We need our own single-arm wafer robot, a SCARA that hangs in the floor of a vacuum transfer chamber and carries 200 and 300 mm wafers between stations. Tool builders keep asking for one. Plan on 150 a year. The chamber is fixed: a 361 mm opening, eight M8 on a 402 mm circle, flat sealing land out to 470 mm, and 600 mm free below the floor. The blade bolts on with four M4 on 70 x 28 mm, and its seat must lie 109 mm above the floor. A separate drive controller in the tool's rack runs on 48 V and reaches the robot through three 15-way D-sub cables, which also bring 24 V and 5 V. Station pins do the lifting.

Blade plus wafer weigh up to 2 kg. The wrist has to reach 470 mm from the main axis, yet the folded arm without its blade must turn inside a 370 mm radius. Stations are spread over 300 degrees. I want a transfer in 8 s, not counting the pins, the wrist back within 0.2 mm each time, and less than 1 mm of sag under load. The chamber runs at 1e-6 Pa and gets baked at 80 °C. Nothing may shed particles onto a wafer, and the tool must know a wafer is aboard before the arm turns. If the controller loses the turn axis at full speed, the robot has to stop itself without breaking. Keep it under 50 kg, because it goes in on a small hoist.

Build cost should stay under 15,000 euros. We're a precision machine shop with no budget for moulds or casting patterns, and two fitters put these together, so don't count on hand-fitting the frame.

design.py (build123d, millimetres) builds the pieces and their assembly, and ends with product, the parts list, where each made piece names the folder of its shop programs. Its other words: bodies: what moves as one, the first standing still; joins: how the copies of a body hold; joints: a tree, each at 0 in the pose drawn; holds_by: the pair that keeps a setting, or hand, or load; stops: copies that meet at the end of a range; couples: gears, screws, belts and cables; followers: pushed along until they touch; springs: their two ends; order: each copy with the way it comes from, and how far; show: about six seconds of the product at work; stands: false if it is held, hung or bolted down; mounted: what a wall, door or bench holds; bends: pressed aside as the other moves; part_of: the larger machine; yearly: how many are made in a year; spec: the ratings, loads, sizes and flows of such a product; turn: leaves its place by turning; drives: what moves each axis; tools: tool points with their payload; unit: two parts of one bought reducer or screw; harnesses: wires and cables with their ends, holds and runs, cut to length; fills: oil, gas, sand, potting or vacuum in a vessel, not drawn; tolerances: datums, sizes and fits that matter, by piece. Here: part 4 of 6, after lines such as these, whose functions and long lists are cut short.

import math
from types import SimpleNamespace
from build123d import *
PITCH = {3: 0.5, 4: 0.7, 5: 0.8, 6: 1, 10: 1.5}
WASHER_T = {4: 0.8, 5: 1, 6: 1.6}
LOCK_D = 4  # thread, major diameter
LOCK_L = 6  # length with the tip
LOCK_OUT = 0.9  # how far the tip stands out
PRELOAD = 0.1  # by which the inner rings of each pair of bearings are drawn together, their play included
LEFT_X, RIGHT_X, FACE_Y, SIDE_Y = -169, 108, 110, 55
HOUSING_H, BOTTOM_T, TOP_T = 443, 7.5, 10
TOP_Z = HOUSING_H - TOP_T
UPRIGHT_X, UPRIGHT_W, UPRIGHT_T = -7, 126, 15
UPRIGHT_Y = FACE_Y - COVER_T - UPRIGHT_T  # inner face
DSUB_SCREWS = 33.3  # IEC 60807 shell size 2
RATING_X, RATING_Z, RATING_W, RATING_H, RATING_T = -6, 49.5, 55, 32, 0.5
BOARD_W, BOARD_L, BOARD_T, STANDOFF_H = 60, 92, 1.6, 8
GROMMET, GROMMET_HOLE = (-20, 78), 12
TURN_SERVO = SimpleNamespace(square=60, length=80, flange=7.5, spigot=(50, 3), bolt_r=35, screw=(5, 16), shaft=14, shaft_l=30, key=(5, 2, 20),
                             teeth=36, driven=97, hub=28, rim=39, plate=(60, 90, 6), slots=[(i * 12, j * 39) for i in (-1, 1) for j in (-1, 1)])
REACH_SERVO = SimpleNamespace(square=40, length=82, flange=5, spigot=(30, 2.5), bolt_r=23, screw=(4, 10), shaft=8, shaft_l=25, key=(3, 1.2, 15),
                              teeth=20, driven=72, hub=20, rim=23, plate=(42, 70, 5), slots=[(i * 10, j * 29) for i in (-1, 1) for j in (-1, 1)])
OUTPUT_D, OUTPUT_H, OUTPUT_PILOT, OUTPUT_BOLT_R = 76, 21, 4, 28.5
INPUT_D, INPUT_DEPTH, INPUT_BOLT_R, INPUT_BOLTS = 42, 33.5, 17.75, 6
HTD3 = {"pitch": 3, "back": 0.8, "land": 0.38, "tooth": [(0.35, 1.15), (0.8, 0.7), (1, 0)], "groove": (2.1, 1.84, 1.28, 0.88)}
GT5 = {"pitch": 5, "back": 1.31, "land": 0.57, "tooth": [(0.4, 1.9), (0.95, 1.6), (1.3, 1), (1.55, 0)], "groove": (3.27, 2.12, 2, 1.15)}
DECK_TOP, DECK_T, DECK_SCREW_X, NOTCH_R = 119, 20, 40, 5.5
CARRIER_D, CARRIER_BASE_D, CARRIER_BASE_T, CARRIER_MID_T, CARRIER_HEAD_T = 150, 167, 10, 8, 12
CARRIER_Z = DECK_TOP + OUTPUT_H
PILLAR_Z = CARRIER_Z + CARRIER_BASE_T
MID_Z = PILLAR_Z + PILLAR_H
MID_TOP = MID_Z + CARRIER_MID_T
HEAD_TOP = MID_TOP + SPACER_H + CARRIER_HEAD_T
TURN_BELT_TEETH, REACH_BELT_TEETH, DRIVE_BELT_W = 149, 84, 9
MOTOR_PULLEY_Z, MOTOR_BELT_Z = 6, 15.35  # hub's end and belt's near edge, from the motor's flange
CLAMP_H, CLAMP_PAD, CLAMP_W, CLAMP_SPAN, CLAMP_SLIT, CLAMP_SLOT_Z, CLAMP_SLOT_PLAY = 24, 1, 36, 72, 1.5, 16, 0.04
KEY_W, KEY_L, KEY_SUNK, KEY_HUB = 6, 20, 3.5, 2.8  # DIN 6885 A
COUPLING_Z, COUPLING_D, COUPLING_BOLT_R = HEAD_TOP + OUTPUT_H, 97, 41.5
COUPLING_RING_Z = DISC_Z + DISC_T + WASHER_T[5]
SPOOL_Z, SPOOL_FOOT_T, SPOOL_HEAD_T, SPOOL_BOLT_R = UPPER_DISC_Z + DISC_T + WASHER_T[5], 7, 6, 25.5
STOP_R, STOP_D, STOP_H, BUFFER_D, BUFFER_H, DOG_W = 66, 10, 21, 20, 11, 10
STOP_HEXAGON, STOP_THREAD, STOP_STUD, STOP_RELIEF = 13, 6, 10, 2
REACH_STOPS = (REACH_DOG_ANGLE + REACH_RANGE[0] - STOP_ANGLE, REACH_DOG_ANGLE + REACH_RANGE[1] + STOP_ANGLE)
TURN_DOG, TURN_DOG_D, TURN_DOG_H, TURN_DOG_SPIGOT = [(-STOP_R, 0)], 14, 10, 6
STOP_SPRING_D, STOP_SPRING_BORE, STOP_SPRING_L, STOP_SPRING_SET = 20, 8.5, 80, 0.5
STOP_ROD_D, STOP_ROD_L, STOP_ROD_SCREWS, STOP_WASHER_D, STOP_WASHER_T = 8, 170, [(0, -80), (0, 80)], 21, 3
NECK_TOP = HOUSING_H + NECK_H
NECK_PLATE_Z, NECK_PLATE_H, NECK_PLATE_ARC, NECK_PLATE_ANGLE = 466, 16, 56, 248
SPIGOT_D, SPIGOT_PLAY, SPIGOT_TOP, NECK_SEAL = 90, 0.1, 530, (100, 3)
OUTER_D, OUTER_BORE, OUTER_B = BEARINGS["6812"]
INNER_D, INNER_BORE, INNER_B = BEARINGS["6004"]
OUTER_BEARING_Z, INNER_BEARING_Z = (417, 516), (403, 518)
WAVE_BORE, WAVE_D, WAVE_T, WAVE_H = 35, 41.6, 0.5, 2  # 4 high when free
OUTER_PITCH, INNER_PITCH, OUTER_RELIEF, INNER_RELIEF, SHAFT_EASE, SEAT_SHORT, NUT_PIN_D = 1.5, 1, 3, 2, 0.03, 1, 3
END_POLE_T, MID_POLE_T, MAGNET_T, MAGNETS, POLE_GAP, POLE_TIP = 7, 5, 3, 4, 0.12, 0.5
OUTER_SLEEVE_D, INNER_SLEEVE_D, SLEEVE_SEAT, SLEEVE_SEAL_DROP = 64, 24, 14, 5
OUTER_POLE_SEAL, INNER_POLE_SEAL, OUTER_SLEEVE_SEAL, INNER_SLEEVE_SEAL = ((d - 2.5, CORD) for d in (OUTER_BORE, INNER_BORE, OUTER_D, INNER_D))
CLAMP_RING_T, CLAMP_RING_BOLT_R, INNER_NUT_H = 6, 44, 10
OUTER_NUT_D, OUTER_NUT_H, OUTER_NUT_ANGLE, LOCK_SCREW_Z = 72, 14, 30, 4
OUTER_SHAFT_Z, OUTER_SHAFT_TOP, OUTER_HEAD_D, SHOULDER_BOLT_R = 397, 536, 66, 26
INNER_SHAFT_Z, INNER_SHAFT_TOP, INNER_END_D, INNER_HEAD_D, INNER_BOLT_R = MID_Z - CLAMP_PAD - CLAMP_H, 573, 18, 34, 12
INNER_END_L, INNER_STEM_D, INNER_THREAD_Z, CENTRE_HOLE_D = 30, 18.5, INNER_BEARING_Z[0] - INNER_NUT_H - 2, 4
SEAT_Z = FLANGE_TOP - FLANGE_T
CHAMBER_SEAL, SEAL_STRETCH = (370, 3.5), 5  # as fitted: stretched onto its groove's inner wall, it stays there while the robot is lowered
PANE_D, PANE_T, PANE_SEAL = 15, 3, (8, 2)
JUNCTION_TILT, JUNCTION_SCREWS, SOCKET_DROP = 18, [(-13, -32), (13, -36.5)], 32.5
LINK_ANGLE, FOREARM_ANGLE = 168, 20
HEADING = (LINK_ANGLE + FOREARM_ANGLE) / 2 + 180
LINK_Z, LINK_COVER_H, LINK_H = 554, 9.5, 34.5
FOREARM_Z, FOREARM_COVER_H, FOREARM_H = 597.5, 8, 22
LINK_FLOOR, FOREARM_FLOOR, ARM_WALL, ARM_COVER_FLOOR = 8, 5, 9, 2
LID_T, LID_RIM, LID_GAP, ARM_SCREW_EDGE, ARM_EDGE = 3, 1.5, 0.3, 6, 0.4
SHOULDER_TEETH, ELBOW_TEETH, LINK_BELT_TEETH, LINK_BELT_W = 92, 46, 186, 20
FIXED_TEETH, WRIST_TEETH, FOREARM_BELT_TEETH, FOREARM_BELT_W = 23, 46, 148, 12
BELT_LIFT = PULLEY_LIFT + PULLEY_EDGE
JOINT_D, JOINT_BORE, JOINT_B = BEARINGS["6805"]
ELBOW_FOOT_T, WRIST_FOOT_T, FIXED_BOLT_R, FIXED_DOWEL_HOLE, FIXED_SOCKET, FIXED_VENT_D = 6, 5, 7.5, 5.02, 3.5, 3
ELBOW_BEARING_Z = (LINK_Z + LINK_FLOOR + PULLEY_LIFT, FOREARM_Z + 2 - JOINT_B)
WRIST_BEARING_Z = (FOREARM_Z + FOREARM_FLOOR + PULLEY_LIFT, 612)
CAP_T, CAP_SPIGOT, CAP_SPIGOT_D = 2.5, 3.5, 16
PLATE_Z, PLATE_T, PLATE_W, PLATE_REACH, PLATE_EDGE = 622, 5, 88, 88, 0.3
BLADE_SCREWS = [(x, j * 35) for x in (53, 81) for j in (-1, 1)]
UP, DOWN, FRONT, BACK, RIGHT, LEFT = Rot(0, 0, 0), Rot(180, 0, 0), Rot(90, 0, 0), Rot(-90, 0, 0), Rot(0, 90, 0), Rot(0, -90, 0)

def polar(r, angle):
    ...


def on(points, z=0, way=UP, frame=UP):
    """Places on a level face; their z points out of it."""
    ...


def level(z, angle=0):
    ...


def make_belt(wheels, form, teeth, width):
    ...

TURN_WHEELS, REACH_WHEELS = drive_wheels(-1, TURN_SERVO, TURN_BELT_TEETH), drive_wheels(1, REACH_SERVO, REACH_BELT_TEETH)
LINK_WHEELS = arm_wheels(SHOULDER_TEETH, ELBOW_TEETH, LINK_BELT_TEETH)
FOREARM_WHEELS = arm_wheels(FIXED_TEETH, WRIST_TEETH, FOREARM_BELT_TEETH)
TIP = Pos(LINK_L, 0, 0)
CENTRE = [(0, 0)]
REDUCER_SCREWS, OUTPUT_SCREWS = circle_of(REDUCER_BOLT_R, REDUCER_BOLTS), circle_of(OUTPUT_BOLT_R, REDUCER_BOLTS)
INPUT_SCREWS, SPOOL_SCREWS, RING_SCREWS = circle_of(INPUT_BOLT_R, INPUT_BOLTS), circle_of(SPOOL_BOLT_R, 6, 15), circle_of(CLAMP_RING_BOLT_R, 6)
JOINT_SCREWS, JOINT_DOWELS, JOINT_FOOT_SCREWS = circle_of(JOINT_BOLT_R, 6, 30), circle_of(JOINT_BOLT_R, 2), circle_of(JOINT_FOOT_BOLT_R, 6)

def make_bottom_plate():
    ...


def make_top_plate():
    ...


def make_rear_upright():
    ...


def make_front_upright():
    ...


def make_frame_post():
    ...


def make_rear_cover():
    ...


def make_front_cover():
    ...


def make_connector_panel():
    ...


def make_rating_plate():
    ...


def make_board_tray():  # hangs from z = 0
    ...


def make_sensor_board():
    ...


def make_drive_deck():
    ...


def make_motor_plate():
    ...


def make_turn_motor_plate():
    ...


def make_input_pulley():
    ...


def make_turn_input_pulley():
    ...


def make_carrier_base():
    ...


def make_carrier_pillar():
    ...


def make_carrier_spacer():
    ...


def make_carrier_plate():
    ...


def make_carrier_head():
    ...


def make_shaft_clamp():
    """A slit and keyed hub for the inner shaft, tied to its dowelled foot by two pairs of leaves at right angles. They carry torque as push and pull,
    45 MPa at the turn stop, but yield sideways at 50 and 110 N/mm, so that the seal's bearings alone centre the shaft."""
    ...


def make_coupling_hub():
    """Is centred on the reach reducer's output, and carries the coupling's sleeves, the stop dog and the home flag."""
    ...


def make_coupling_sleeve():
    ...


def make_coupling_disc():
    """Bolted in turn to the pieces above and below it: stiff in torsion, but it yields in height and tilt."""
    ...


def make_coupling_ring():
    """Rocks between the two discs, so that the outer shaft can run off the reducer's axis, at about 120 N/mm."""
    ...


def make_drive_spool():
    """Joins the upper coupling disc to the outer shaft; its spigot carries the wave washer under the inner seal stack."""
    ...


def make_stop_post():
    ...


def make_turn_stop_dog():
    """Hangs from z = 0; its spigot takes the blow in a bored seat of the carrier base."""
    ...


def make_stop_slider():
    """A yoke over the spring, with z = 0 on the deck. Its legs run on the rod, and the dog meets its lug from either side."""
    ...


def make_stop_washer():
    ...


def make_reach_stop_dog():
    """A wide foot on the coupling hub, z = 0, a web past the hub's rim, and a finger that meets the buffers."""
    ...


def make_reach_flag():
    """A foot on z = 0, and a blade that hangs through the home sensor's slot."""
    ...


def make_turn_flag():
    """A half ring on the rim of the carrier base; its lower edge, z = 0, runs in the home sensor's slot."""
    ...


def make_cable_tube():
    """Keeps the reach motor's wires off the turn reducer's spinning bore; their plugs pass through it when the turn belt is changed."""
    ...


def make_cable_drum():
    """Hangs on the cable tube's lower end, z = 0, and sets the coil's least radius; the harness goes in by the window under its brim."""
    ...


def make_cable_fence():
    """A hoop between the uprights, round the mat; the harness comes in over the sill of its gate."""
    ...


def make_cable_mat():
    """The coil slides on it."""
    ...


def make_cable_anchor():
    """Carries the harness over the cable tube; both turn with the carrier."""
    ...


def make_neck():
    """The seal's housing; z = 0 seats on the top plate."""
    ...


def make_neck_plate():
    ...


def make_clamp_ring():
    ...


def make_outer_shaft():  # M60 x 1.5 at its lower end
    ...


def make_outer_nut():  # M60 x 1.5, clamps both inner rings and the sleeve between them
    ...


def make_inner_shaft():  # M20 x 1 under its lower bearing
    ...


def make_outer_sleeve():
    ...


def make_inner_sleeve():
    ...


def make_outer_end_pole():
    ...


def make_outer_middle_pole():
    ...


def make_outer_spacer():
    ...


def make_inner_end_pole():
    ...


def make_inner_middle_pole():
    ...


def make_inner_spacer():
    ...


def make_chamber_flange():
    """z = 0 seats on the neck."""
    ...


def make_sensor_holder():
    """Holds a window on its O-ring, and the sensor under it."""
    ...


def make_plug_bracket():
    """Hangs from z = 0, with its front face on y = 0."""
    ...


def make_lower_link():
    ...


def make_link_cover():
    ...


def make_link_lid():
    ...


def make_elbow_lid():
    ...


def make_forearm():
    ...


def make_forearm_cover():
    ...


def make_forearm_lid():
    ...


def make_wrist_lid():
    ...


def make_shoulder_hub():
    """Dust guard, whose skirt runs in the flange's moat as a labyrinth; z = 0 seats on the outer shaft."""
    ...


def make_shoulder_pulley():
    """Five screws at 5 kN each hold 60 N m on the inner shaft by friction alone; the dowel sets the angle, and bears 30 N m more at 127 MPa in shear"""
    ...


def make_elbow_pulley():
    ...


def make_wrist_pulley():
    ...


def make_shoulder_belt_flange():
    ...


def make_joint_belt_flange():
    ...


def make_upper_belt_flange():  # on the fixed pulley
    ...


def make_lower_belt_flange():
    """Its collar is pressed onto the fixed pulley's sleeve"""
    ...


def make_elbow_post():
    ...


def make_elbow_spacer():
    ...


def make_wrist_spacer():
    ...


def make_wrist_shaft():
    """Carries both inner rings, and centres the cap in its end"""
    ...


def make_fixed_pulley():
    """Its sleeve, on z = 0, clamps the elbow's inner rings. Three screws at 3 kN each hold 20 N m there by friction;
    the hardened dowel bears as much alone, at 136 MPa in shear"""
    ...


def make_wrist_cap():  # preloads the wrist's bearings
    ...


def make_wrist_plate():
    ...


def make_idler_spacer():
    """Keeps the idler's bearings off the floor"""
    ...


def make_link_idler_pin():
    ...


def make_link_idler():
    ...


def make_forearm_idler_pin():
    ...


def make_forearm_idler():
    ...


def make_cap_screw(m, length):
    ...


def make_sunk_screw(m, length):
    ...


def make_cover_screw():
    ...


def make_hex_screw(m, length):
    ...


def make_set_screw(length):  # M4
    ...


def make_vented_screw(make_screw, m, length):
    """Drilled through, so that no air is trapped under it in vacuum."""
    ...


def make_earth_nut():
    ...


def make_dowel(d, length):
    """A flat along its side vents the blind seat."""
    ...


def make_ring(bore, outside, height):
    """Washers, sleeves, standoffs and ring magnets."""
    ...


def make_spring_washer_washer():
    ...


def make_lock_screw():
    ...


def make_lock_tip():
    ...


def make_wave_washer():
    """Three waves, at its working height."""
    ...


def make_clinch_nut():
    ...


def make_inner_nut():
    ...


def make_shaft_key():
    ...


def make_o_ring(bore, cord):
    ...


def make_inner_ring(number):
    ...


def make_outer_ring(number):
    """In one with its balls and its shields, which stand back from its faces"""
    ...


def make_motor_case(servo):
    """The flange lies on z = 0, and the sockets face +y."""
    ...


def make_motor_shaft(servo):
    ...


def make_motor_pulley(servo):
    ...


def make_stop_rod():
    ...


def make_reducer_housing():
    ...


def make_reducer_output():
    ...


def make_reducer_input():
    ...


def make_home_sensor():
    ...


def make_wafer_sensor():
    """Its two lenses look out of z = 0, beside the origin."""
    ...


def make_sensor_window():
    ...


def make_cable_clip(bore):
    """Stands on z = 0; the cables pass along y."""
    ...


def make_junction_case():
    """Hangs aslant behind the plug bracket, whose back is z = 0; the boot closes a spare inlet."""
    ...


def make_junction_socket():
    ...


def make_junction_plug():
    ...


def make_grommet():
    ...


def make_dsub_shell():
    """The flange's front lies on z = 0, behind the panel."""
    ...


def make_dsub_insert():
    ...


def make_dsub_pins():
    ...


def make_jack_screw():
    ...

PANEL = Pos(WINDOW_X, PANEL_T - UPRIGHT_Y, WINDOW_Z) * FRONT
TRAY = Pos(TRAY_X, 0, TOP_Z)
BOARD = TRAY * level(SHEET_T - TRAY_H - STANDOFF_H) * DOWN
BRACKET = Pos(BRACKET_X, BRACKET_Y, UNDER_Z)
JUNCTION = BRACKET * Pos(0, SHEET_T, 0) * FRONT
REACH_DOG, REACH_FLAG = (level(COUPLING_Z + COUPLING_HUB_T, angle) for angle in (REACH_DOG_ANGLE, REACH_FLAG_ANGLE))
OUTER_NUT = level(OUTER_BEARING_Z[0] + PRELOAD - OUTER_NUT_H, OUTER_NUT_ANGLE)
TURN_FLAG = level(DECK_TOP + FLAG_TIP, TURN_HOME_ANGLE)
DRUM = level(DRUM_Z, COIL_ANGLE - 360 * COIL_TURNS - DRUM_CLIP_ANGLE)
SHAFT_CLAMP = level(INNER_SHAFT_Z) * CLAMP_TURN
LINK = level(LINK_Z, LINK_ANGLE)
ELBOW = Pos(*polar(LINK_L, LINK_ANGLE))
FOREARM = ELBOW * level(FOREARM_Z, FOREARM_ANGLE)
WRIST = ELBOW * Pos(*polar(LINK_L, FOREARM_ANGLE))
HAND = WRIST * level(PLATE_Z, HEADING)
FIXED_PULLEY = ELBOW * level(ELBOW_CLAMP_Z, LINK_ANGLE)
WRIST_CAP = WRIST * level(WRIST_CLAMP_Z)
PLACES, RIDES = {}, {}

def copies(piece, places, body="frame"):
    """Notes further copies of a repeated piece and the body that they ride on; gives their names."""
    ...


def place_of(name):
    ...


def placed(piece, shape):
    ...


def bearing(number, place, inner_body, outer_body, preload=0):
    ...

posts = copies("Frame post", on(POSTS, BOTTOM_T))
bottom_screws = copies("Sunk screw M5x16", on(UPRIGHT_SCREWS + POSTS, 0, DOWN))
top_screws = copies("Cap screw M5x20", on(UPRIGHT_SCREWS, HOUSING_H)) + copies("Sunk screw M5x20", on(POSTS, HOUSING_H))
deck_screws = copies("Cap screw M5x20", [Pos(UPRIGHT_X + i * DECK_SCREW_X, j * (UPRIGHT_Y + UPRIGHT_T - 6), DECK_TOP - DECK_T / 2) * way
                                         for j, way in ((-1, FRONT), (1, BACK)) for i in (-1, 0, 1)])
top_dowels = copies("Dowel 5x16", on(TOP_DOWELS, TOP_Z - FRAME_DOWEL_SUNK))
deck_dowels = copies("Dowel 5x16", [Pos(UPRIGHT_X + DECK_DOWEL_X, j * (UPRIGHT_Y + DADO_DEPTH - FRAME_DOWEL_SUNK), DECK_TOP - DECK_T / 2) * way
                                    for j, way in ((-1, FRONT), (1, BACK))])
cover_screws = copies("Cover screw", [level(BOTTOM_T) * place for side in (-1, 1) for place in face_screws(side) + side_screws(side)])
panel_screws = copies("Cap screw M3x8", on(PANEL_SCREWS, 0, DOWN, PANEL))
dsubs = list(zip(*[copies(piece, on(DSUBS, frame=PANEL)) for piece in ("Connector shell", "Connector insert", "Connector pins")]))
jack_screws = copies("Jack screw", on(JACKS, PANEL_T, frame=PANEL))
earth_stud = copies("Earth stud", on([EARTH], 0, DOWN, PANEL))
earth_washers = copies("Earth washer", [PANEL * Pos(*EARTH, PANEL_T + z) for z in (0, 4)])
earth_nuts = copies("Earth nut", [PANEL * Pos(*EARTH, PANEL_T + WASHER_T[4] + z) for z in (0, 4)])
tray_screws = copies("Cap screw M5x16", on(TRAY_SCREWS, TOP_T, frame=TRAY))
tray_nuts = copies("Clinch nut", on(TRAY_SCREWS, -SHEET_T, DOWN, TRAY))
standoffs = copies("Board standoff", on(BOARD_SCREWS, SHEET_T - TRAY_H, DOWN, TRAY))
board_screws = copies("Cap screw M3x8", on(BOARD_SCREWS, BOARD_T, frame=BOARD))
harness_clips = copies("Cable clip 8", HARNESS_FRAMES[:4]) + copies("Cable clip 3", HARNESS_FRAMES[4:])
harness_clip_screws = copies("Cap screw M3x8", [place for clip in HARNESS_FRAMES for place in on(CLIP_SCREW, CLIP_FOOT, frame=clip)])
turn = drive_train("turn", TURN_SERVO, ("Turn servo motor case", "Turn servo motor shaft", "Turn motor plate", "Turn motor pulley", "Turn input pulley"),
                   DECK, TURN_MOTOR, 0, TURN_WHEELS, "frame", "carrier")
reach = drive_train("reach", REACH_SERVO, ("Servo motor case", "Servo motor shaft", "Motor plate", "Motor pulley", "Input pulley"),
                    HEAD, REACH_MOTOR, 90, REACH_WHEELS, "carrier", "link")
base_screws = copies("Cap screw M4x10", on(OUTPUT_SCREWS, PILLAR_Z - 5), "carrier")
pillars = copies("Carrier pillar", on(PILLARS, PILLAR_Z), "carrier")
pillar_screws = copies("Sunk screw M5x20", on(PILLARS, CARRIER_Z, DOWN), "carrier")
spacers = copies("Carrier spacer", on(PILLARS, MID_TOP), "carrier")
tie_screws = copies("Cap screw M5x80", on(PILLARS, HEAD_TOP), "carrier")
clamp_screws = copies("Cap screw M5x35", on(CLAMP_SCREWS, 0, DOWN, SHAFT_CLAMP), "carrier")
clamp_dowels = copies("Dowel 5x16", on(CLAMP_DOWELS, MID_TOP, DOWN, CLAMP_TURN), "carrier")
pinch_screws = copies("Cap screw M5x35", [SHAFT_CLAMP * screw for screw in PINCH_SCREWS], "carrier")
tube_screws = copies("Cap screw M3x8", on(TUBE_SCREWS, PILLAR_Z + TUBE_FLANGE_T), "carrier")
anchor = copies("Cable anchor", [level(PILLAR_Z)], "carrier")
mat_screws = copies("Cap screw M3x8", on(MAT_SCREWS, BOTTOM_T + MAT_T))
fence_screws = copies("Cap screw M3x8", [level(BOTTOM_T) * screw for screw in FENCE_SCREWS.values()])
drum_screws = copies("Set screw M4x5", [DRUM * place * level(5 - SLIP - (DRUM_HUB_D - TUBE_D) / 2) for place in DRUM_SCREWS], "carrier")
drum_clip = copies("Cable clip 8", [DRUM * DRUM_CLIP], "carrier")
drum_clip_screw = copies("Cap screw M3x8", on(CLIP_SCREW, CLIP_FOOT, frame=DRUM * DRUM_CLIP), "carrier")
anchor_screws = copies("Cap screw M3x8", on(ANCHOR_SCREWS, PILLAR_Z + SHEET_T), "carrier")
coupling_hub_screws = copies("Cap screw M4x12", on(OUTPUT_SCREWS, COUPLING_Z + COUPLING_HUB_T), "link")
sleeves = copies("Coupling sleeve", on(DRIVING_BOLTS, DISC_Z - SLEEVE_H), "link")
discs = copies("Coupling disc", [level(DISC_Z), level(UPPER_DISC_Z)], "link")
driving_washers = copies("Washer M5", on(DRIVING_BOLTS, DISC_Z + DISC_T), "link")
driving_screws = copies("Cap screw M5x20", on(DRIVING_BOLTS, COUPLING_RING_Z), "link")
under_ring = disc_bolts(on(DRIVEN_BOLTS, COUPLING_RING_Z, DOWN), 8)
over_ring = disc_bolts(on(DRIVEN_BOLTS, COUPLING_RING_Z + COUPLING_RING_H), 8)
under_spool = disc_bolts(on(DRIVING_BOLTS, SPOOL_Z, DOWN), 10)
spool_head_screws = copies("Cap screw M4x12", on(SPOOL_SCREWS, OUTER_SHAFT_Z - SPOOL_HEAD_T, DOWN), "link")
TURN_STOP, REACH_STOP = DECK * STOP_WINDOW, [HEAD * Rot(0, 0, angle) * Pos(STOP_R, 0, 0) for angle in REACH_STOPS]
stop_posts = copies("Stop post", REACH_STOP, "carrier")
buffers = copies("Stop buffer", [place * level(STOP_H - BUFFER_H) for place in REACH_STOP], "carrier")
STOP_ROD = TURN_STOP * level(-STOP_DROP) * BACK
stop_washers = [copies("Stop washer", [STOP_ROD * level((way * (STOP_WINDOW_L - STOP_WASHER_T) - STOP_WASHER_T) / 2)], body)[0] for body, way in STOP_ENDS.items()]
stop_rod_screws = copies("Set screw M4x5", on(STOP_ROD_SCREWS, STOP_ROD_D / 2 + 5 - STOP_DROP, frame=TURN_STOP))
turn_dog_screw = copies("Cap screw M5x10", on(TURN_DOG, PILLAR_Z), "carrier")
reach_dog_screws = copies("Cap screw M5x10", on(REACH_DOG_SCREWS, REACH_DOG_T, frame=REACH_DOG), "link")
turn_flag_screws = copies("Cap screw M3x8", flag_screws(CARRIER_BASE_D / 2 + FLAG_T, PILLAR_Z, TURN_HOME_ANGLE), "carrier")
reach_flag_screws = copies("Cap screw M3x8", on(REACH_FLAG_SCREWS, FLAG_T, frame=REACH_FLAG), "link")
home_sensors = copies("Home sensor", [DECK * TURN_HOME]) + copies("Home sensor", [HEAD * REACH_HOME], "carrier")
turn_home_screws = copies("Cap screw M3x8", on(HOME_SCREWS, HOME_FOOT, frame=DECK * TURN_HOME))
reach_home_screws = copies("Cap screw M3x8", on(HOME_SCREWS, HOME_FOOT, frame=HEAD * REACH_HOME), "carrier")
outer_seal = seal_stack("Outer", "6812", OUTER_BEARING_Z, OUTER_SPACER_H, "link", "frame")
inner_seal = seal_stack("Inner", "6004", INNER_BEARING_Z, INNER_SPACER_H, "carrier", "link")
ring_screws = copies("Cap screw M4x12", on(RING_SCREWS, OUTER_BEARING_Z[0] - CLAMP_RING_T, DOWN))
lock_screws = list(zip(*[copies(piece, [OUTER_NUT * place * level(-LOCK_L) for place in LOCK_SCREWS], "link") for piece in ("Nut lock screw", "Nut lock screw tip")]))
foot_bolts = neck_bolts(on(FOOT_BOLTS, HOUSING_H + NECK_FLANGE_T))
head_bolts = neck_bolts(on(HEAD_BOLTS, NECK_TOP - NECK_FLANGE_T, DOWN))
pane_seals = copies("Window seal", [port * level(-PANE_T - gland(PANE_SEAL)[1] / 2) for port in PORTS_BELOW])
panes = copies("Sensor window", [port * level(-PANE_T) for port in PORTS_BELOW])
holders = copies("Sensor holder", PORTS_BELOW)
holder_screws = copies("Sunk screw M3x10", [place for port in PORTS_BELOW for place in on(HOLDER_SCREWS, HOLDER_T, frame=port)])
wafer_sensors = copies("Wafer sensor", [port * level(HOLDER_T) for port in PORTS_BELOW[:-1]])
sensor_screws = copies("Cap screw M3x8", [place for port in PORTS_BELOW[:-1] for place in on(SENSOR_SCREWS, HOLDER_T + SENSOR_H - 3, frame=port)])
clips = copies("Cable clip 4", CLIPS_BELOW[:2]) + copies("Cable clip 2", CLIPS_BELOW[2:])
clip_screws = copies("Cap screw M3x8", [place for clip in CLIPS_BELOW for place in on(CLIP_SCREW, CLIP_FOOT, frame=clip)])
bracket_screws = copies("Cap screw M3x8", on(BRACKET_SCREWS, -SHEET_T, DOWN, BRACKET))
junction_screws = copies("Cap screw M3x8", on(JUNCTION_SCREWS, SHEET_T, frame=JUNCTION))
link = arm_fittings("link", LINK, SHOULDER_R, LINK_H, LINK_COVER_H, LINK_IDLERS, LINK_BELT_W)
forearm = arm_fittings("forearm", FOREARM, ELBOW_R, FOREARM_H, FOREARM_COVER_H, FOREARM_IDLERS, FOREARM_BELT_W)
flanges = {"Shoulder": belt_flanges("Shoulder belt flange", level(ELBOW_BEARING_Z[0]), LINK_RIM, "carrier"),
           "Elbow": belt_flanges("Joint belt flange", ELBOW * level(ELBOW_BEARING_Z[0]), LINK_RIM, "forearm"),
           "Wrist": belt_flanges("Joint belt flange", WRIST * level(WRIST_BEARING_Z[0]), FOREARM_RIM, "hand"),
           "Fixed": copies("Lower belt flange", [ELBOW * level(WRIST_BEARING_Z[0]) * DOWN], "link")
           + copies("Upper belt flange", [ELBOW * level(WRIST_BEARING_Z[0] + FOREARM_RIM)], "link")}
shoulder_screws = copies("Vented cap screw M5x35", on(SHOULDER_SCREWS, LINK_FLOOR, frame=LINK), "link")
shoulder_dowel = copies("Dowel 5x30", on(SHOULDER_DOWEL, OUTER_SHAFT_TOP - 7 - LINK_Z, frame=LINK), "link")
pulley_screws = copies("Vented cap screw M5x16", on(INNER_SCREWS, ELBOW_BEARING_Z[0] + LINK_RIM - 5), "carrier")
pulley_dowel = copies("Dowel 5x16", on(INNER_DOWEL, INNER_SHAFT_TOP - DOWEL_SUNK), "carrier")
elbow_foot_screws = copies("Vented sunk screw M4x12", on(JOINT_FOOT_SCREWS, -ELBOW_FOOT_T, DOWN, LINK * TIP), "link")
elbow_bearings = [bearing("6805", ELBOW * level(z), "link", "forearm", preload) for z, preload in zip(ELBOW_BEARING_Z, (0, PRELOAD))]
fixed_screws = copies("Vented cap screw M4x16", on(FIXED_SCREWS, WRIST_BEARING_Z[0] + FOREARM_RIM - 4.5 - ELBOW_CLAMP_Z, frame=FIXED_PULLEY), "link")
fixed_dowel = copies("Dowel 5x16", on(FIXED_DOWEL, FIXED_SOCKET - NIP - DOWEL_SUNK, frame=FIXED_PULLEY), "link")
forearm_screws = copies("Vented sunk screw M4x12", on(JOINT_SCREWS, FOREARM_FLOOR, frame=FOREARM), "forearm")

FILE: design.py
forearm_dowel = copies("Dowel 3x10", on(JOINT_DOWELS[:1], -5.5, frame=FOREARM), "forearm")
wrist_foot_screws = copies("Vented sunk screw M4x10", on(JOINT_FOOT_SCREWS, -WRIST_FOOT_T, DOWN, FOREARM * TIP), "forearm")
wrist_bearings = [bearing("6805", WRIST * level(z), "forearm", "hand", preload) for z, preload in zip(WRIST_BEARING_Z, (0, PRELOAD))]
cap_screw = copies("Vented sunk screw M5x12", [WRIST_CAP * level(CAP_T)], "forearm")
plate_screws = copies("Vented sunk screw M4x12", on(JOINT_SCREWS, PLATE_T, frame=HAND), "hand")
plate_dowels = copies("Dowel 3x10", on(JOINT_DOWELS, -5.5, frame=HAND), "hand")

if __name__ == "__main__":
    assembly = Compound(children=[
        level(0) * make_bottom_plate(),  # Bottom plate-1
        level(TOP_Z) * make_top_plate(),  # Top plate-1
        Pos(UPRIGHT_X, -UPRIGHT_Y, BOTTOM_T) * make_front_upright(),  # Front upright-1
        Pos(UPRIGHT_X, UPRIGHT_Y, BOTTOM_T) * make_rear_upright(),  # Rear upright-1
        *placed("Frame post", make_frame_post()),  # Frame post
        level(BOTTOM_T) * make_front_cover(),  # Front cover-1
        level(BOTTOM_T) * make_rear_cover(),  # Rear cover-1
        Pos(RATING_X, -FACE_Y, RATING_Z) * FRONT * make_rating_plate(),  # Rating plate-1
        PANEL * make_connector_panel(),  # Connector panel-1
        *placed("Connector shell", make_dsub_shell()),  # Connector shell
        *placed("Connector insert", make_dsub_insert()),  # Connector insert
        *placed("Connector pins", make_dsub_pins()),  # Connector pins
        TRAY * make_board_tray(),  # Board tray-1
        BOARD * make_sensor_board(),  # Sensor board-1
        Pos(*GROMMET, HOUSING_H) * make_grommet(),  # Grommet-1

        level(DECK_TOP - DECK_T) * make_drive_deck(),  # Drive deck-1
        *placed("Reducer housing", make_reducer_housing()),  # Reducer housing
        *placed("Reducer output", make_reducer_output()),  # Reducer output
        *placed("Reducer input", make_reducer_input()),  # Reducer input
        *placed("Input pulley", make_input_pulley()),  # Input pulley
        *placed("Turn input pulley", make_turn_input_pulley()),  # Turn input pulley
        *placed("Turn servo motor case", make_motor_case(TURN_SERVO)),  # Turn servo motor case
        *placed("Turn servo motor shaft", make_motor_shaft(TURN_SERVO)),  # Turn servo motor shaft
        *placed("Turn motor plate", make_turn_motor_plate()),  # Turn motor plate
        *placed("Turn motor pulley", make_motor_pulley(TURN_SERVO)),  # Turn motor pulley
        *placed("Servo motor case", make_motor_case(REACH_SERVO)),  # Servo motor case
        *placed("Servo motor shaft", make_motor_shaft(REACH_SERVO)),  # Servo motor shaft
        *placed("Motor plate", make_motor_plate()),  # Motor plate
        *placed("Motor pulley", make_motor_pulley(REACH_SERVO)),  # Motor pulley
        level(DECK_TOP - DECK_T - MOTOR_BELT_Z - DRIVE_BELT_W) * make_belt(TURN_WHEELS, HTD3, TURN_BELT_TEETH, DRIVE_BELT_W),  # Turn belt-1
        level(MID_TOP + MOTOR_BELT_Z) * make_belt(REACH_WHEELS, HTD3, REACH_BELT_TEETH, DRIVE_BELT_W),  # Reach belt-1
        level(CARRIER_Z) * make_carrier_base(),  # Carrier base-1
        *placed("Carrier pillar", make_carrier_pillar()),  # Carrier pillar
        level(MID_Z) * make_carrier_plate(),  # Carrier plate-1
        *placed("Carrier spacer", make_carrier_spacer()),  # Carrier spacer
        level(HEAD_TOP - CARRIER_HEAD_T) * make_carrier_head(),  # Carrier head-1
        SHAFT_CLAMP * make_shaft_clamp(),  # Shaft clamp-1
        SHAFT_CLAMP * Pos(INNER_END_D / 2 - KEY_SUNK, 0, CLAMP_H / 2) * RIGHT * make_shaft_key(),  # Shaft key-1
        level(COUPLING_Z) * make_coupling_hub(),  # Coupling hub-1
        *placed("Coupling sleeve", make_coupling_sleeve()),  # Coupling sleeve
        *placed("Coupling disc", make_coupling_disc()),  # Coupling disc
        level(COUPLING_RING_Z) * make_coupling_ring(),  # Coupling ring-1
        level(SPOOL_Z) * make_drive_spool(),  # Drive spool-1
        level(PILLAR_Z) * make_cable_tube(),  # Cable tube-1
        DRUM * make_cable_drum(),  # Cable drum-1

        level(BOTTOM_T) * make_cable_fence(),  # Cable fence-1
        level(BOTTOM_T) * make_cable_mat(),  # Cable mat-1
        *placed("Cable anchor", make_cable_anchor()),  # Cable anchor
        *placed("Stop post", make_stop_post()),  # Stop post
        *placed("Stop buffer", make_ring(STOP_D - 0.3, BUFFER_D, BUFFER_H)),  # Stop buffer
        TURN_STOP * make_stop_slider(),  # Stop slider-1
        STOP_ROD * make_stop_rod(),  # Stop rod-1
        *placed("Stop washer", make_stop_washer()),  # Stop washer
        STOP_ROD * level(-STOP_SPRING_L / 2) * make_ring(STOP_SPRING_BORE, STOP_SPRING_D, STOP_SPRING_L),  # Turn stop buffer-1
        Pos(*TURN_DOG[0], CARRIER_Z) * make_turn_stop_dog(),  # Turn stop dog-1
        REACH_DOG * make_reach_stop_dog(),  # Reach stop dog-1
        TURN_FLAG * make_turn_flag(),  # Turn flag-1
        REACH_FLAG * make_reach_flag(),  # Reach flag-1
        *placed("Home sensor", make_home_sensor()),  # Home sensor

        level(HOUSING_H) * make_neck(),  # Neck-1
        level(NECK_PLATE_Z, NECK_PLATE_ANGLE) * make_neck_plate(),  # Neck plate-1
        level(OUTER_BEARING_Z[0] - CLAMP_RING_T) * make_clamp_ring(),  # Clamp ring-1
        level(OUTER_SHAFT_Z, LINK_ANGLE) * make_outer_shaft(),  # Outer shaft-1
        OUTER_NUT * make_outer_nut(),  # Outer nut-1
        level(INNER_SHAFT_Z) * make_inner_shaft(),  # Inner shaft-1
        level(INNER_BEARING_Z[0] + PRELOAD - INNER_NUT_H) * make_inner_nut(),  # Inner nut-1
        level(INNER_BEARING_Z[0] - WAVE_H) * make_wave_washer(),  # Wave washer-1
        *placed("Outer end pole", make_outer_end_pole()),  # Outer end pole
        *placed("Outer middle pole", make_outer_middle_pole()),  # Outer middle pole
        *placed("Outer magnet", make_ring(OUTER_SLEEVE_D + 4, OUTER_BORE - 0.2, MAGNET_T)),  # Outer magnet
        *placed("Outer spacer", make_outer_spacer()),  # Outer spacer
        *placed("Outer pole seal", make_o_ring(*OUTER_POLE_SEAL)),  # Outer pole seal
        *placed("Outer sleeve", make_outer_sleeve()),  # Outer sleeve
        *placed("Outer sleeve seal", make_o_ring(*OUTER_SLEEVE_SEAL)),  # Outer sleeve seal
        *placed("Inner end pole", make_inner_end_pole()),  # Inner end pole
        *placed("Inner middle pole", make_inner_middle_pole()),  # Inner middle pole
        *placed("Inner magnet", make_ring(INNER_SLEEVE_D + 4, INNER_BORE - 0.2, MAGNET_T)),  # Inner magnet
        *placed("Inner spacer", make_inner_spacer()),  # Inner spacer
        *placed("Inner pole seal", make_o_ring(*INNER_POLE_SEAL)),  # Inner pole seal
        *placed("Inner sleeve", make_inner_sleeve()),  # Inner sleeve
        *placed("Inner sleeve seal", make_o_ring(*INNER_SLEEVE_SEAL)),  # Inner sleeve seal

        level(NECK_TOP) * make_chamber_flange(),  # Chamber flange-1
        level(NECK_TOP - 0.375 * NECK_SEAL[1]) * make_o_ring(*NECK_SEAL),  # Neck seal-1
        level(SEAT_Z + 0.25 * CHAMBER_SEAL[1]) * make_o_ring(*CHAMBER_SEAL),  # Chamber seal-1
        *placed("Window seal", make_o_ring(*PANE_SEAL)),  # Window seal
        *placed("Sensor window", make_sensor_window()),  # Sensor window
        *placed("Sensor holder", make_sensor_holder()),  # Sensor holder
        *placed("Wafer sensor", make_wafer_sensor()),  # Wafer sensor
        *placed("Cable clip 2", make_cable_clip(2)),  # Cable clip 2
        *placed("Cable clip 3", make_cable_clip(3)),  # Cable clip 3
        *placed("Cable clip 4", make_cable_clip(4)),  # Cable clip 4
        *placed("Cable clip 8", make_cable_clip(8)),  # Cable clip 8
        BRACKET * make_plug_bracket(),  # Plug bracket-1
        JUNCTION * make_junction_case(),  # Junction case-1
        JUNCTION * make_junction_socket(),  # Junction socket-1
        JUNCTION * make_junction_plug(),  # Junction plug-1

        level(OUTER_SHAFT_TOP, LINK_ANGLE) * make_shoulder_hub(),  # Shoulder hub-1
        LINK * make_lower_link(),  # Lower link-1
        LINK * make_link_cover(),  # Link cover-1
        LINK * level(LINK_H - LID_T) * make_link_lid(),  # Link lid-1
        LINK * level(LINK_H - LID_T) * make_elbow_lid(),  # Elbow lid-1
        level(ELBOW_BEARING_Z[0]) * make_shoulder_pulley(),  # Shoulder pulley-1
        LINK * level(LINK_FLOOR + BELT_LIFT) * make_belt(LINK_WHEELS, GT5, LINK_BELT_TEETH, LINK_BELT_W),  # Link belt-1
        *placed("Link idler", make_link_idler()),  # Link idler
        *placed("Link idler pin", make_link_idler_pin()),  # Link idler pin
        LINK * TIP * make_elbow_post(),  # Elbow post-1
        ELBOW * level(ELBOW_BEARING_Z[0] + JOINT_B) * make_elbow_spacer(),  # Elbow spacer-1
        ELBOW * level(ELBOW_BEARING_Z[0], FOREARM_ANGLE) * make_elbow_pulley(),  # Elbow pulley-1
        FIXED_PULLEY * make_fixed_pulley(),  # Fixed pulley-1
        FOREARM * make_forearm(),  # Forearm-1
        FOREARM * make_forearm_cover(),  # Forearm cover-1
        FOREARM * level(FOREARM_H - LID_T) * make_forearm_lid(),  # Forearm lid-1
        FOREARM * level(FOREARM_H - LID_T) * make_wrist_lid(),  # Wrist lid-1
        FOREARM * level(FOREARM_FLOOR + BELT_LIFT) * make_belt(FOREARM_WHEELS, GT5, FOREARM_BELT_TEETH, FOREARM_BELT_W),  # Forearm belt-1
        *placed("Forearm idler", make_forearm_idler()),  # Forearm idler
        *placed("Forearm idler pin", make_forearm_idler_pin()),  # Forearm idler pin
        *placed("Idler spacer", make_idler_spacer()),  # Idler spacer
        *placed("Shoulder belt flange", make_shoulder_belt_flange()),  # Shoulder belt flange
        *placed("Joint belt flange", make_joint_belt_flange()),  # Joint belt flange
        *placed("Lower belt flange", make_lower_belt_flange()),  # Lower belt flange
        *placed("Upper belt flange", make_upper_belt_flange()),  # Upper belt flange
        FOREARM * TIP * make_wrist_shaft(),  # Wrist shaft-1
        WRIST * level(WRIST_BEARING_Z[0] + JOINT_B) * make_wrist_spacer(),  # Wrist spacer-1
        WRIST * level(WRIST_BEARING_Z[0], HEADING) * make_wrist_pulley(),  # Wrist pulley-1
        WRIST_CAP * make_wrist_cap(),  # Wrist cap-1
        HAND * make_wrist_plate(),  # Wrist plate-1

        *placed("Bearing 6812 inner ring", make_inner_ring("6812")),  # Bearing 6812 inner ring
        *placed("Bearing 6812 outer ring", make_outer_ring("6812")),  # Bearing 6812 outer ring
        *placed("Bearing 6004 inner ring", make_inner_ring("6004")),  # Bearing 6004 inner ring
        *placed("Bearing 6004 outer ring", make_outer_ring("6004")),  # Bearing 6004 outer ring
        *placed("Bearing 6805 inner ring", make_inner_ring("6805")),  # Bearing 6805 inner ring
        *placed("Bearing 6805 outer ring", make_outer_ring("6805")),  # Bearing 6805 outer ring
        *placed("Bearing 6803 inner ring", make_inner_ring("6803")),  # Bearing 6803 inner ring
        *placed("Bearing 6803 outer ring", make_outer_ring("6803")),  # Bearing 6803 outer ring
        *placed("Cap screw M3x8", make_cap_screw(3, 8)),  # Cap screw M3x8
        *placed("Cap screw M3x12", make_cap_screw(3, 12)),  # Cap screw M3x12
        *placed("Cap screw M4x10", make_cap_screw(4, 10)),  # Cap screw M4x10
        *placed("Cap screw M4x12", make_cap_screw(4, 12)),  # Cap screw M4x12
        *placed("Cap screw M4x16", make_cap_screw(4, 16)),  # Cap screw M4x16
        *placed("Cap screw M5x8", make_cap_screw(5, 8)),  # Cap screw M5x8
        *placed("Cap screw M5x10", make_cap_screw(5, 10)),  # Cap screw M5x10
        *placed("Cap screw M5x16", make_cap_screw(5, 16)),  # Cap screw M5x16
        *placed("Cap screw M5x20", make_cap_screw(5, 20)),  # Cap screw M5x20
        *placed("Cap screw M5x35", make_cap_screw(5, 35)),  # Cap screw M5x35
        *placed("Cap screw M5x80", make_cap_screw(5, 80)),  # Cap screw M5x80
        *placed("Sunk screw M3x10", make_sunk_screw(3, 10)),  # Sunk screw M3x10
        *placed("Sunk screw M5x16", make_sunk_screw(5, 16)),  # Sunk screw M5x16
        *placed("Sunk screw M5x20", make_sunk_screw(5, 20)),  # Sunk screw M5x20
        *placed("Vented cap screw M4x16", make_vented_screw(make_cap_screw, 4, 16)),  # Vented cap screw M4x16
        *placed("Vented cap screw M5x16", make_vented_screw(make_cap_screw, 5, 16)),  # Vented cap screw M5x16
        *placed("Vented cap screw M5x35", make_vented_screw(make_cap_screw, 5, 35)),  # Vented cap screw M5x35
        *placed("Vented sunk screw M3x8", make_vented_screw(make_sunk_screw, 3, 8)),  # Vented sunk screw M3x8
        *placed("Vented sunk screw M3x16", make_vented_screw(make_sunk_screw, 3, 16)),  # Vented sunk screw M3x16
        *placed("Vented sunk screw M4x10", make_vented_screw(make_sunk_screw, 4, 10)),  # Vented sunk screw M4x10
        *placed("Vented sunk screw M4x12", make_vented_screw(make_sunk_screw, 4, 12)),  # Vented sunk screw M4x12
        *placed("Vented sunk screw M5x12", make_vented_screw(make_sunk_screw, 5, 12)),  # Vented sunk screw M5x12
        *placed("Cover screw", make_cover_screw()),  # Cover screw
        *placed("Hex screw M6x20", make_hex_screw(6, 20)),  # Hex screw M6x20
        *placed("Set screw M4x5", make_set_screw(5)),  # Set screw M4x5
        *placed("Nut lock screw", make_lock_screw()),  # Nut lock screw
        *placed("Nut lock screw tip", make_lock_tip()),  # Nut lock screw tip
        *placed("Jack screw", make_jack_screw()),  # Jack screw
        *placed("Earth stud", make_cap_screw(4, 12)),  # Earth stud
        *placed("Earth washer", make_ring(4.3, 9, WASHER_T[4])),  # Earth washer
        *placed("Earth nut", make_earth_nut()),  # Earth nut
        *placed("Washer M5", make_ring(5.3, 10, WASHER_T[5])),  # Washer M5
        *placed("Washer M6", make_ring(6.4, 12, WASHER_T[6])),  # Washer M6
        *placed("Spring washer M6", make_spring_washer_washer()),  # Spring washer M6
        *placed("Clinch nut", make_clinch_nut()),  # Clinch nut
        *placed("Board standoff", make_ring(3, 4.2, STANDOFF_H)),  # Board standoff
        *placed("Dowel 3x10", make_dowel(3, 10)),  # Dowel 3x10
        *placed("Dowel 5x16", make_dowel(5, 16)),  # Dowel 5x16
        *placed("Dowel 5x30", make_dowel(5, 30)),  # Dowel 5x30
    ])


# ======== The product

ALUMINIUM, SHEET, STAINLESS, MAGNETIC = "aluminium 6061-T6", "aluminium 5052-H32", "stainless steel 304", "stainless steel 17-4PH"
ACETAL, SPRING_STRIP, STRONG_ALUMINIUM = "acetal (POM)", "stainless spring steel 301", "aluminium 7075-T6"
MOTOR = "servo motor 40 flange with encoder, 48 V, 100 W, 3000 rpm, 0.32 N m, peak 1.0 N m"
LARGE_MOTOR = "servo motor 60 flange with encoder, 48 V, 200 W, 3000 rpm, 0.64 N m, peak 1.9 N m"
REDUCER = "strain wave reducer, hollow unit 25, 50 to 1, 39 N m, bore 29, output pilot 76 h6"
ARM_BELT = "vacuum timing belt 5GT, round tooth, 5 mm pitch, glass cords"
VACUUM_GRADE = "stainless 440C, washed and filled with PFPE vacuum grease"
DSUB = "D-sub 15 male panel connector, solder cups, with clinch nuts"
LOCK_UNIT = "set screw with brass tip M4 x 6, socket 2"
JUNCTION_UNIT = "sensor junction hood, six inlets, with 7-way socket"
OVER, UNDER = [0, 0, 1], [0, 0, -1]


def made(material, finish, *names):
    return {name: {"folder": name.lower().replace(" ", "_"), "material": material, "finish": finish} for name in names}


def bought(name, material, finish, grams, **more):
    return {"bought": name, "material": material, "finish": finish, "grams": grams, **more}


def threads(points, d, start, end, male=False, pitch=None):
    return [{"male": male, "d": d, "pitch": pitch or PITCH[d], "from": [x, y, start], "to": [x, y, end]} for x, y in points]


def o_ring(seal, stretch=0):
    return {"bought": f"ORING {seal[0] - stretch:g}x{seal[1]:g}", "material": "rubber FKM", "finish": "black rubber"}


def motor_pulley(servo, grams):
    return bought(f"timing pulley HTD 3M, {servo.teeth} teeth, 9 mm belt, bore {servo.shaft}, keyway", "aluminium 6061", "aluminium", grams, threads=[
        {"male": False, "d": 4, "pitch": 0.7, "from": [*polar(servo.shaft / 2, angle), 3.75], "to": [*polar(servo.hub / 2, angle), 3.75]} for angle in (0, 90)])


def standard(name):
    return {"bought": name, "material": STAINLESS, "finish": "stainless steel"}


pieces = {
    **made(ALUMINIUM, "aluminium", "Bottom plate", "Top plate", "Front upright", "Rear upright", "Frame post", "Drive deck", "Motor plate", "Input pulley",
           "Turn motor plate", "Turn input pulley", "Carrier base", "Carrier pillar", "Carrier plate", "Carrier spacer", "Carrier head", "Cable tube", "Cable drum",
           "Chamber flange", "Sensor holder", "Shoulder hub", "Lower link", "Link cover", "Link lid", "Elbow lid", "Forearm", "Forearm cover", "Forearm lid",
           "Wrist lid", "Shoulder pulley", "Elbow pulley", "Fixed pulley", "Wrist pulley", "Wrist plate", "Link idler", "Forearm idler",
           "Shoulder belt flange", "Joint belt flange", "Lower belt flange", "Upper belt flange"),
    **made(SHEET, "aluminium", "Connector panel", "Rating plate", "Neck plate", "Board tray", "Cable anchor", "Cable fence"),
    **made(STAINLESS, "stainless steel", "Front cover", "Rear cover", "Drive spool", "Turn flag", "Reach flag", "Neck", "Clamp ring", "Outer nut",
           "Outer spacer", "Inner spacer", "Plug bracket", "Elbow post", "Elbow spacer", "Wrist shaft", "Wrist spacer", "Wrist cap",
           "Link idler pin", "Forearm idler pin", "Idler spacer", "Coupling hub", "Coupling sleeve", "Stop washer"),
    **made(SPRING_STRIP, "stainless steel", "Coupling disc"),
    **made(MAGNETIC, "stainless steel", "Outer shaft", "Inner shaft", "Outer end pole", "Outer middle pole", "Inner end pole", "Inner middle pole",
           "Outer sleeve", "Inner sleeve", "Stop post", "Stop slider", "Turn stop dog"),
    **made(STRONG_ALUMINIUM, "aluminium", "Reach stop dog", "Shaft clamp", "Coupling ring"),
    **made(ACETAL, "white plastic", "Cable mat"),
    **made("FR4", "green plastic", "Sensor board"),
    "Servo motor case": bought(MOTOR, "aluminium and steel", "black paint", 435),
    "Servo motor shaft": bought(MOTOR, "steel C45", "steel", 46),
    "Turn servo motor case": bought(LARGE_MOTOR, "aluminium and steel", "black paint", 783),
    "Turn servo motor shaft": bought(LARGE_MOTOR, "steel C45", "steel", 117),
    "Reducer housing": bought(REDUCER, "alloy steel", "grey steel", 1428),
    "Reducer output": bought(REDUCER, "bearing steel", "bright steel", 420, threads=threads(OUTPUT_SCREWS, 4, OUTPUT_H, OUTPUT_H - 6)),
    "Reducer input": bought(REDUCER, "alloy steel", "bright steel", 200, threads=threads(INPUT_SCREWS, 3, -INPUT_DEPTH, 4.5 - INPUT_DEPTH)),
    "Turn motor pulley": motor_pulley(TURN_SERVO, 34), "Motor pulley": motor_pulley(REACH_SERVO, 13),
    "Turn belt": bought(f"timing belt HTD 3M, 9 wide, endless, {TURN_BELT_TEETH} teeth", "rubber", "black rubber", 9, flexible=True),
    "Reach belt": bought(f"timing belt HTD 3M, 9 wide, endless, {REACH_BELT_TEETH} teeth", "rubber", "black rubber", 5, flexible=True),
    # the arm's belts are made endless to these lengths by their supplier
    "Link belt": bought(f"{ARM_BELT}, {LINK_BELT_W} wide, endless, {LINK_BELT_TEETH} teeth", "rubber FKM", "black rubber", 88, flexible=True),
    "Forearm belt": bought(f"{ARM_BELT}, {FOREARM_BELT_W} wide, endless, {FOREARM_BELT_TEETH} teeth", "rubber FKM", "black rubber", 45, flexible=True),
    "Stop buffer": bought(f"polyurethane buffer sleeve 9.7 x {BUFFER_D} x {BUFFER_H}, 90 Shore A", "rubber PU", "black rubber", 3),
    "Turn stop buffer": bought(f"polyurethane buffer {STOP_SPRING_D} x {STOP_SPRING_BORE} x {STOP_SPRING_L}, 90 Shore A, ISO 10069-1", "rubber PU", "black rubber", 25),
    "Stop rod": bought(f"hardened and ground shaft {STOP_ROD_D} h6 x {STOP_ROD_L}, stainless", "stainless steel 440C", "ground steel", 66),
    "Home sensor": bought("slotted photoelectric home switch, 5 mm slot, 24 V 15 mA, with 3-way socket", "PBT", "black plastic", 5),
    "Wafer sensor": bought("miniature reflective photoelectric sensor, twin lens, 1 mm beam spreading 3 degrees, 150 mm, 24 V 20 mA, with lead", "PBT", "black plastic", 6),
    "Sensor window": bought("quartz window 15 x 3, thickness within 0.05", "quartz glass", "clear", 1.2),
    **{f"Cable clip {bore}": bought(f"nylon standoff cable clip, bore {bore}, M3", "PA6", "#e6e0c8 plastic", 0.6) for bore in (2, 3, 4, 8)},
    "Junction case": bought(JUNCTION_UNIT, "ABS", "#d9d2bc plastic", 14, threads=threads(JUNCTION_SCREWS, 3, 0, -8)),
    "Junction socket": bought(JUNCTION_UNIT, "PBT", "black plastic", 1.5),
    "Junction plug": bought("7-way crimp plug housing, 1.25 pitch", "PA6", "#e6e0c8 plastic", 1),
    "Grommet": bought("rubber grommet for a 12 mm hole, bore 3.8, 10 mm panel", "rubber", "black rubber", 1.4),
    "Connector shell": bought(DSUB, "steel", "nickel", 5, threads=threads([(0, -DSUB_SCREWS / 2), (0, DSUB_SCREWS / 2)], 3, 0, -4)),
    "Connector insert": bought(DSUB, "PBT", "black plastic", 1.6),
    "Connector pins": bought(DSUB, "brass", "gold", 1.3),
    "Jack screw": bought("D-sub jack screw M3 x 5.5", "brass", "nickel", 0.9, threads=threads(CENTRE, 3, 0, -5.5, male=True)),
    "Outer magnet": bought("samarium-cobalt ring magnet 77.8 x 68 x 3", "samarium-cobalt", "grey steel", 28),
    "Inner magnet": bought("samarium-cobalt ring magnet 41.8 x 28 x 3", "samarium-cobalt", "grey steel", 19),
    "Outer pole seal": o_ring(OUTER_POLE_SEAL), "Inner pole seal": o_ring(INNER_POLE_SEAL),
    "Outer sleeve seal": o_ring(OUTER_SLEEVE_SEAL), "Inner sleeve seal": o_ring(INNER_SLEEVE_SEAL),
    "Neck seal": o_ring(NECK_SEAL), "Chamber seal": o_ring(CHAMBER_SEAL, SEAL_STRETCH), "Window seal": o_ring(PANE_SEAL),
    "Bearing 6812 inner ring": bought(f"thin section bearing 60 x 78 x 10, radial, 9.7 kN, {VACUUM_GRADE}", "stainless steel 440C", "ground steel", 43),
    "Bearing 6812 outer ring": bought(f"thin section bearing 60 x 78 x 10, radial, 9.7 kN, {VACUUM_GRADE}", "stainless steel 440C", "ground steel", 60),
    **{f"Bearing {number} {ring} ring": {"bought": f"BEARING {number} {VACUUM_GRADE}"} for number in ("6004", "6805", "6803") for ring in ("inner", "outer")},
    **{name: standard(f"{norm} {name.split()[-1]}" + " A4-80, vented, silver plated" * name.startswith("Vented")) for name in PLACES
       for kind, norm in (("cap screw", "ISO4762"), ("sunk screw", "ISO10642"), ("hex screw", "ISO4017"), ("set screw", "ISO4026"))
       if kind in name.lower()},
    **{f"Dowel {d}x{length}": bought(f"hardened dowel pin {d} m6 x {length}, stainless, ISO 8734, with air flat", "stainless steel 420", "stainless steel", grams)
       for d, length, grams in ((3, 10, 0.5), (5, 16, 2.4), (5, 30, 4.5))},
    "Cover screw": standard("ISO7380 M4x8"), "Washer M5": standard("ISO7089 M5"), "Washer M6": standard("ISO7089 M6"),
    "Earth stud": standard("ISO4762 M4x12"), "Earth washer": standard("ISO7089 M4"), "Earth nut": standard("ISO4032 M4"),
    "Clinch nut": standard("CLINCH M5"), "Board standoff": standard(f"STANDOFF M3x{STANDOFF_H}"),
    "Spring washer M6": bought("spring lock washer M6, DIN 127 B, 6.1 x 11.8 x 1.6", STAINLESS, "stainless steel", 0.9),
    "Inner nut": bought("precision lock nut M20 x 1, 32 x 10", "steel C45", "blackened steel", 35, threads=threads(CENTRE, INNER_D, 0, INNER_NUT_H, pitch=INNER_PITCH)),
    "Nut lock screw": bought(LOCK_UNIT, "steel, 45H", "black steel", 0.3, threads=threads(CENTRE, LOCK_D, LOCK_OUT, LOCK_L, male=True)),
    "Nut lock screw tip": bought(LOCK_UNIT, "brass", "brass", 0.046),
    "Wave washer": bought("wave spring washer for bearing 6004, 41.6 x 35 x 0.5, 75 N", "spring steel", "bright steel", 1.6, flexible=True),
    "Shaft key": bought("parallel key DIN6885 A 6 x 6 x 20, steel C45", "steel C45", "steel", 5.3),
}
pieces["Outer shaft"]["threads"] = threads(CENTRE, OUTER_D, 0, OUTER_BEARING_Z[0] - OUTER_SHAFT_Z, True, OUTER_PITCH)
pieces["Outer nut"]["threads"] = threads(CENTRE, OUTER_D, 0, OUTER_NUT_H, pitch=OUTER_PITCH)

pieces["Inner shaft"]["threads"] = threads(CENTRE, INNER_D, INNER_THREAD_Z - INNER_SHAFT_Z, INNER_BEARING_Z[0] - INNER_SHAFT_Z, True, INNER_PITCH)
pieces["Stop post"]["threads"] = threads(CENTRE, STOP_THREAD, -STOP_RELIEF, -STOP_STUD, male=True)
pieces["Carrier head"]["threads"] = threads([polar(STOP_R, angle) for angle in REACH_STOPS], STOP_THREAD, CARRIER_HEAD_T, 0)
pieces["Wrist plate"]["threads"] = threads(BLADE_SCREWS, 4, PLATE_T, 0)


def put(names, way=OVER, travel=60):
    return {"put": [names] if isinstance(names, str) else list(names), "from": way, "travel": travel}


def fasten(names, travel=None):
    """One step for each way from which these screws go in."""
    steps = {}
    for name in names:
        way = tuple(round(v, 5) + 0 for v in Plane(place_of(name)).z_dir)
        length = travel or float(pieces[name.rpartition("-")[0]]["bought"].rpartition("x")[2].split()[0]) + 2
        steps.setdefault((way, length), []).append(name)
    return [put(screws, list(way), length) for (way, length), screws in steps.items()]


def slip_in(names, lift, out, *onward):
    """Pieces that come in from the side, between two flanges, one at a time; onward gives places (|x|, y) on the way out of the frame."""
    steps = []
    for name in names:
        place = Plane(place_of(name))
        here = Vector(place.origin.X, place.origin.Y)
        stops = [here, here.normalized() * out, *[Vector(math.copysign(x, here.X), y) for x, y in onward]]
        steps.append({"put": [name], "path": [list(place.z_dir * lift), *[list(b - a) for a, b in zip(stops, stops[1:])]]})
    return steps


def group(name, *steps):
    return {"group": name, "steps": list(steps)}


def wind(belt):
    return {"put": [belt], "in_place": "wound"}


def motor_group(name, train):
    return group(name, {"put": train["motor"]}, *fasten(train["plate"], 30), *fasten(train["motor screws"], train["servo"].length + 10),
                 *fasten(train["motor pulley"], 30), *fasten(train["set screws"], 10))


def reducer_steps(train):
    return [put(train["reducer"]), *fasten(train["reducer screws"]), put(train["input pulley"], UNDER), *fasten(train["input screws"], 25)]


def disc_steps(disc, bolts):
    return [put(bolts[0], UNDER), put(disc, UNDER, 180), put(bolts[1], UNDER), *fasten(bolts[2])]


def layers(stack):
    poles = stack["middles"] + stack["ends"][1:]
    return stack["ends"][:1] + [name for pair in zip(stack["magnets"], poles) for name in pair]


def pole_groups(name, stack):
    """Each pole gets its O-ring. The stack clings together by its magnets, dry, so that the bore can centre each pole; it is then charged with fluid."""
    rings = dict(zip(layers(stack)[::2], stack["o-rings"]))
    first, *rest = (f"@ringed {layer}" if layer in rings else layer for layer in layers(stack))
    return [*[group(f"ringed {pole}", {"put": [pole]}, put(ring, OVER, 15)) for pole, ring in rings.items()],
            group(name, {"put": [first]}, *[put(layer, UNDER, 20) for layer in rest])]
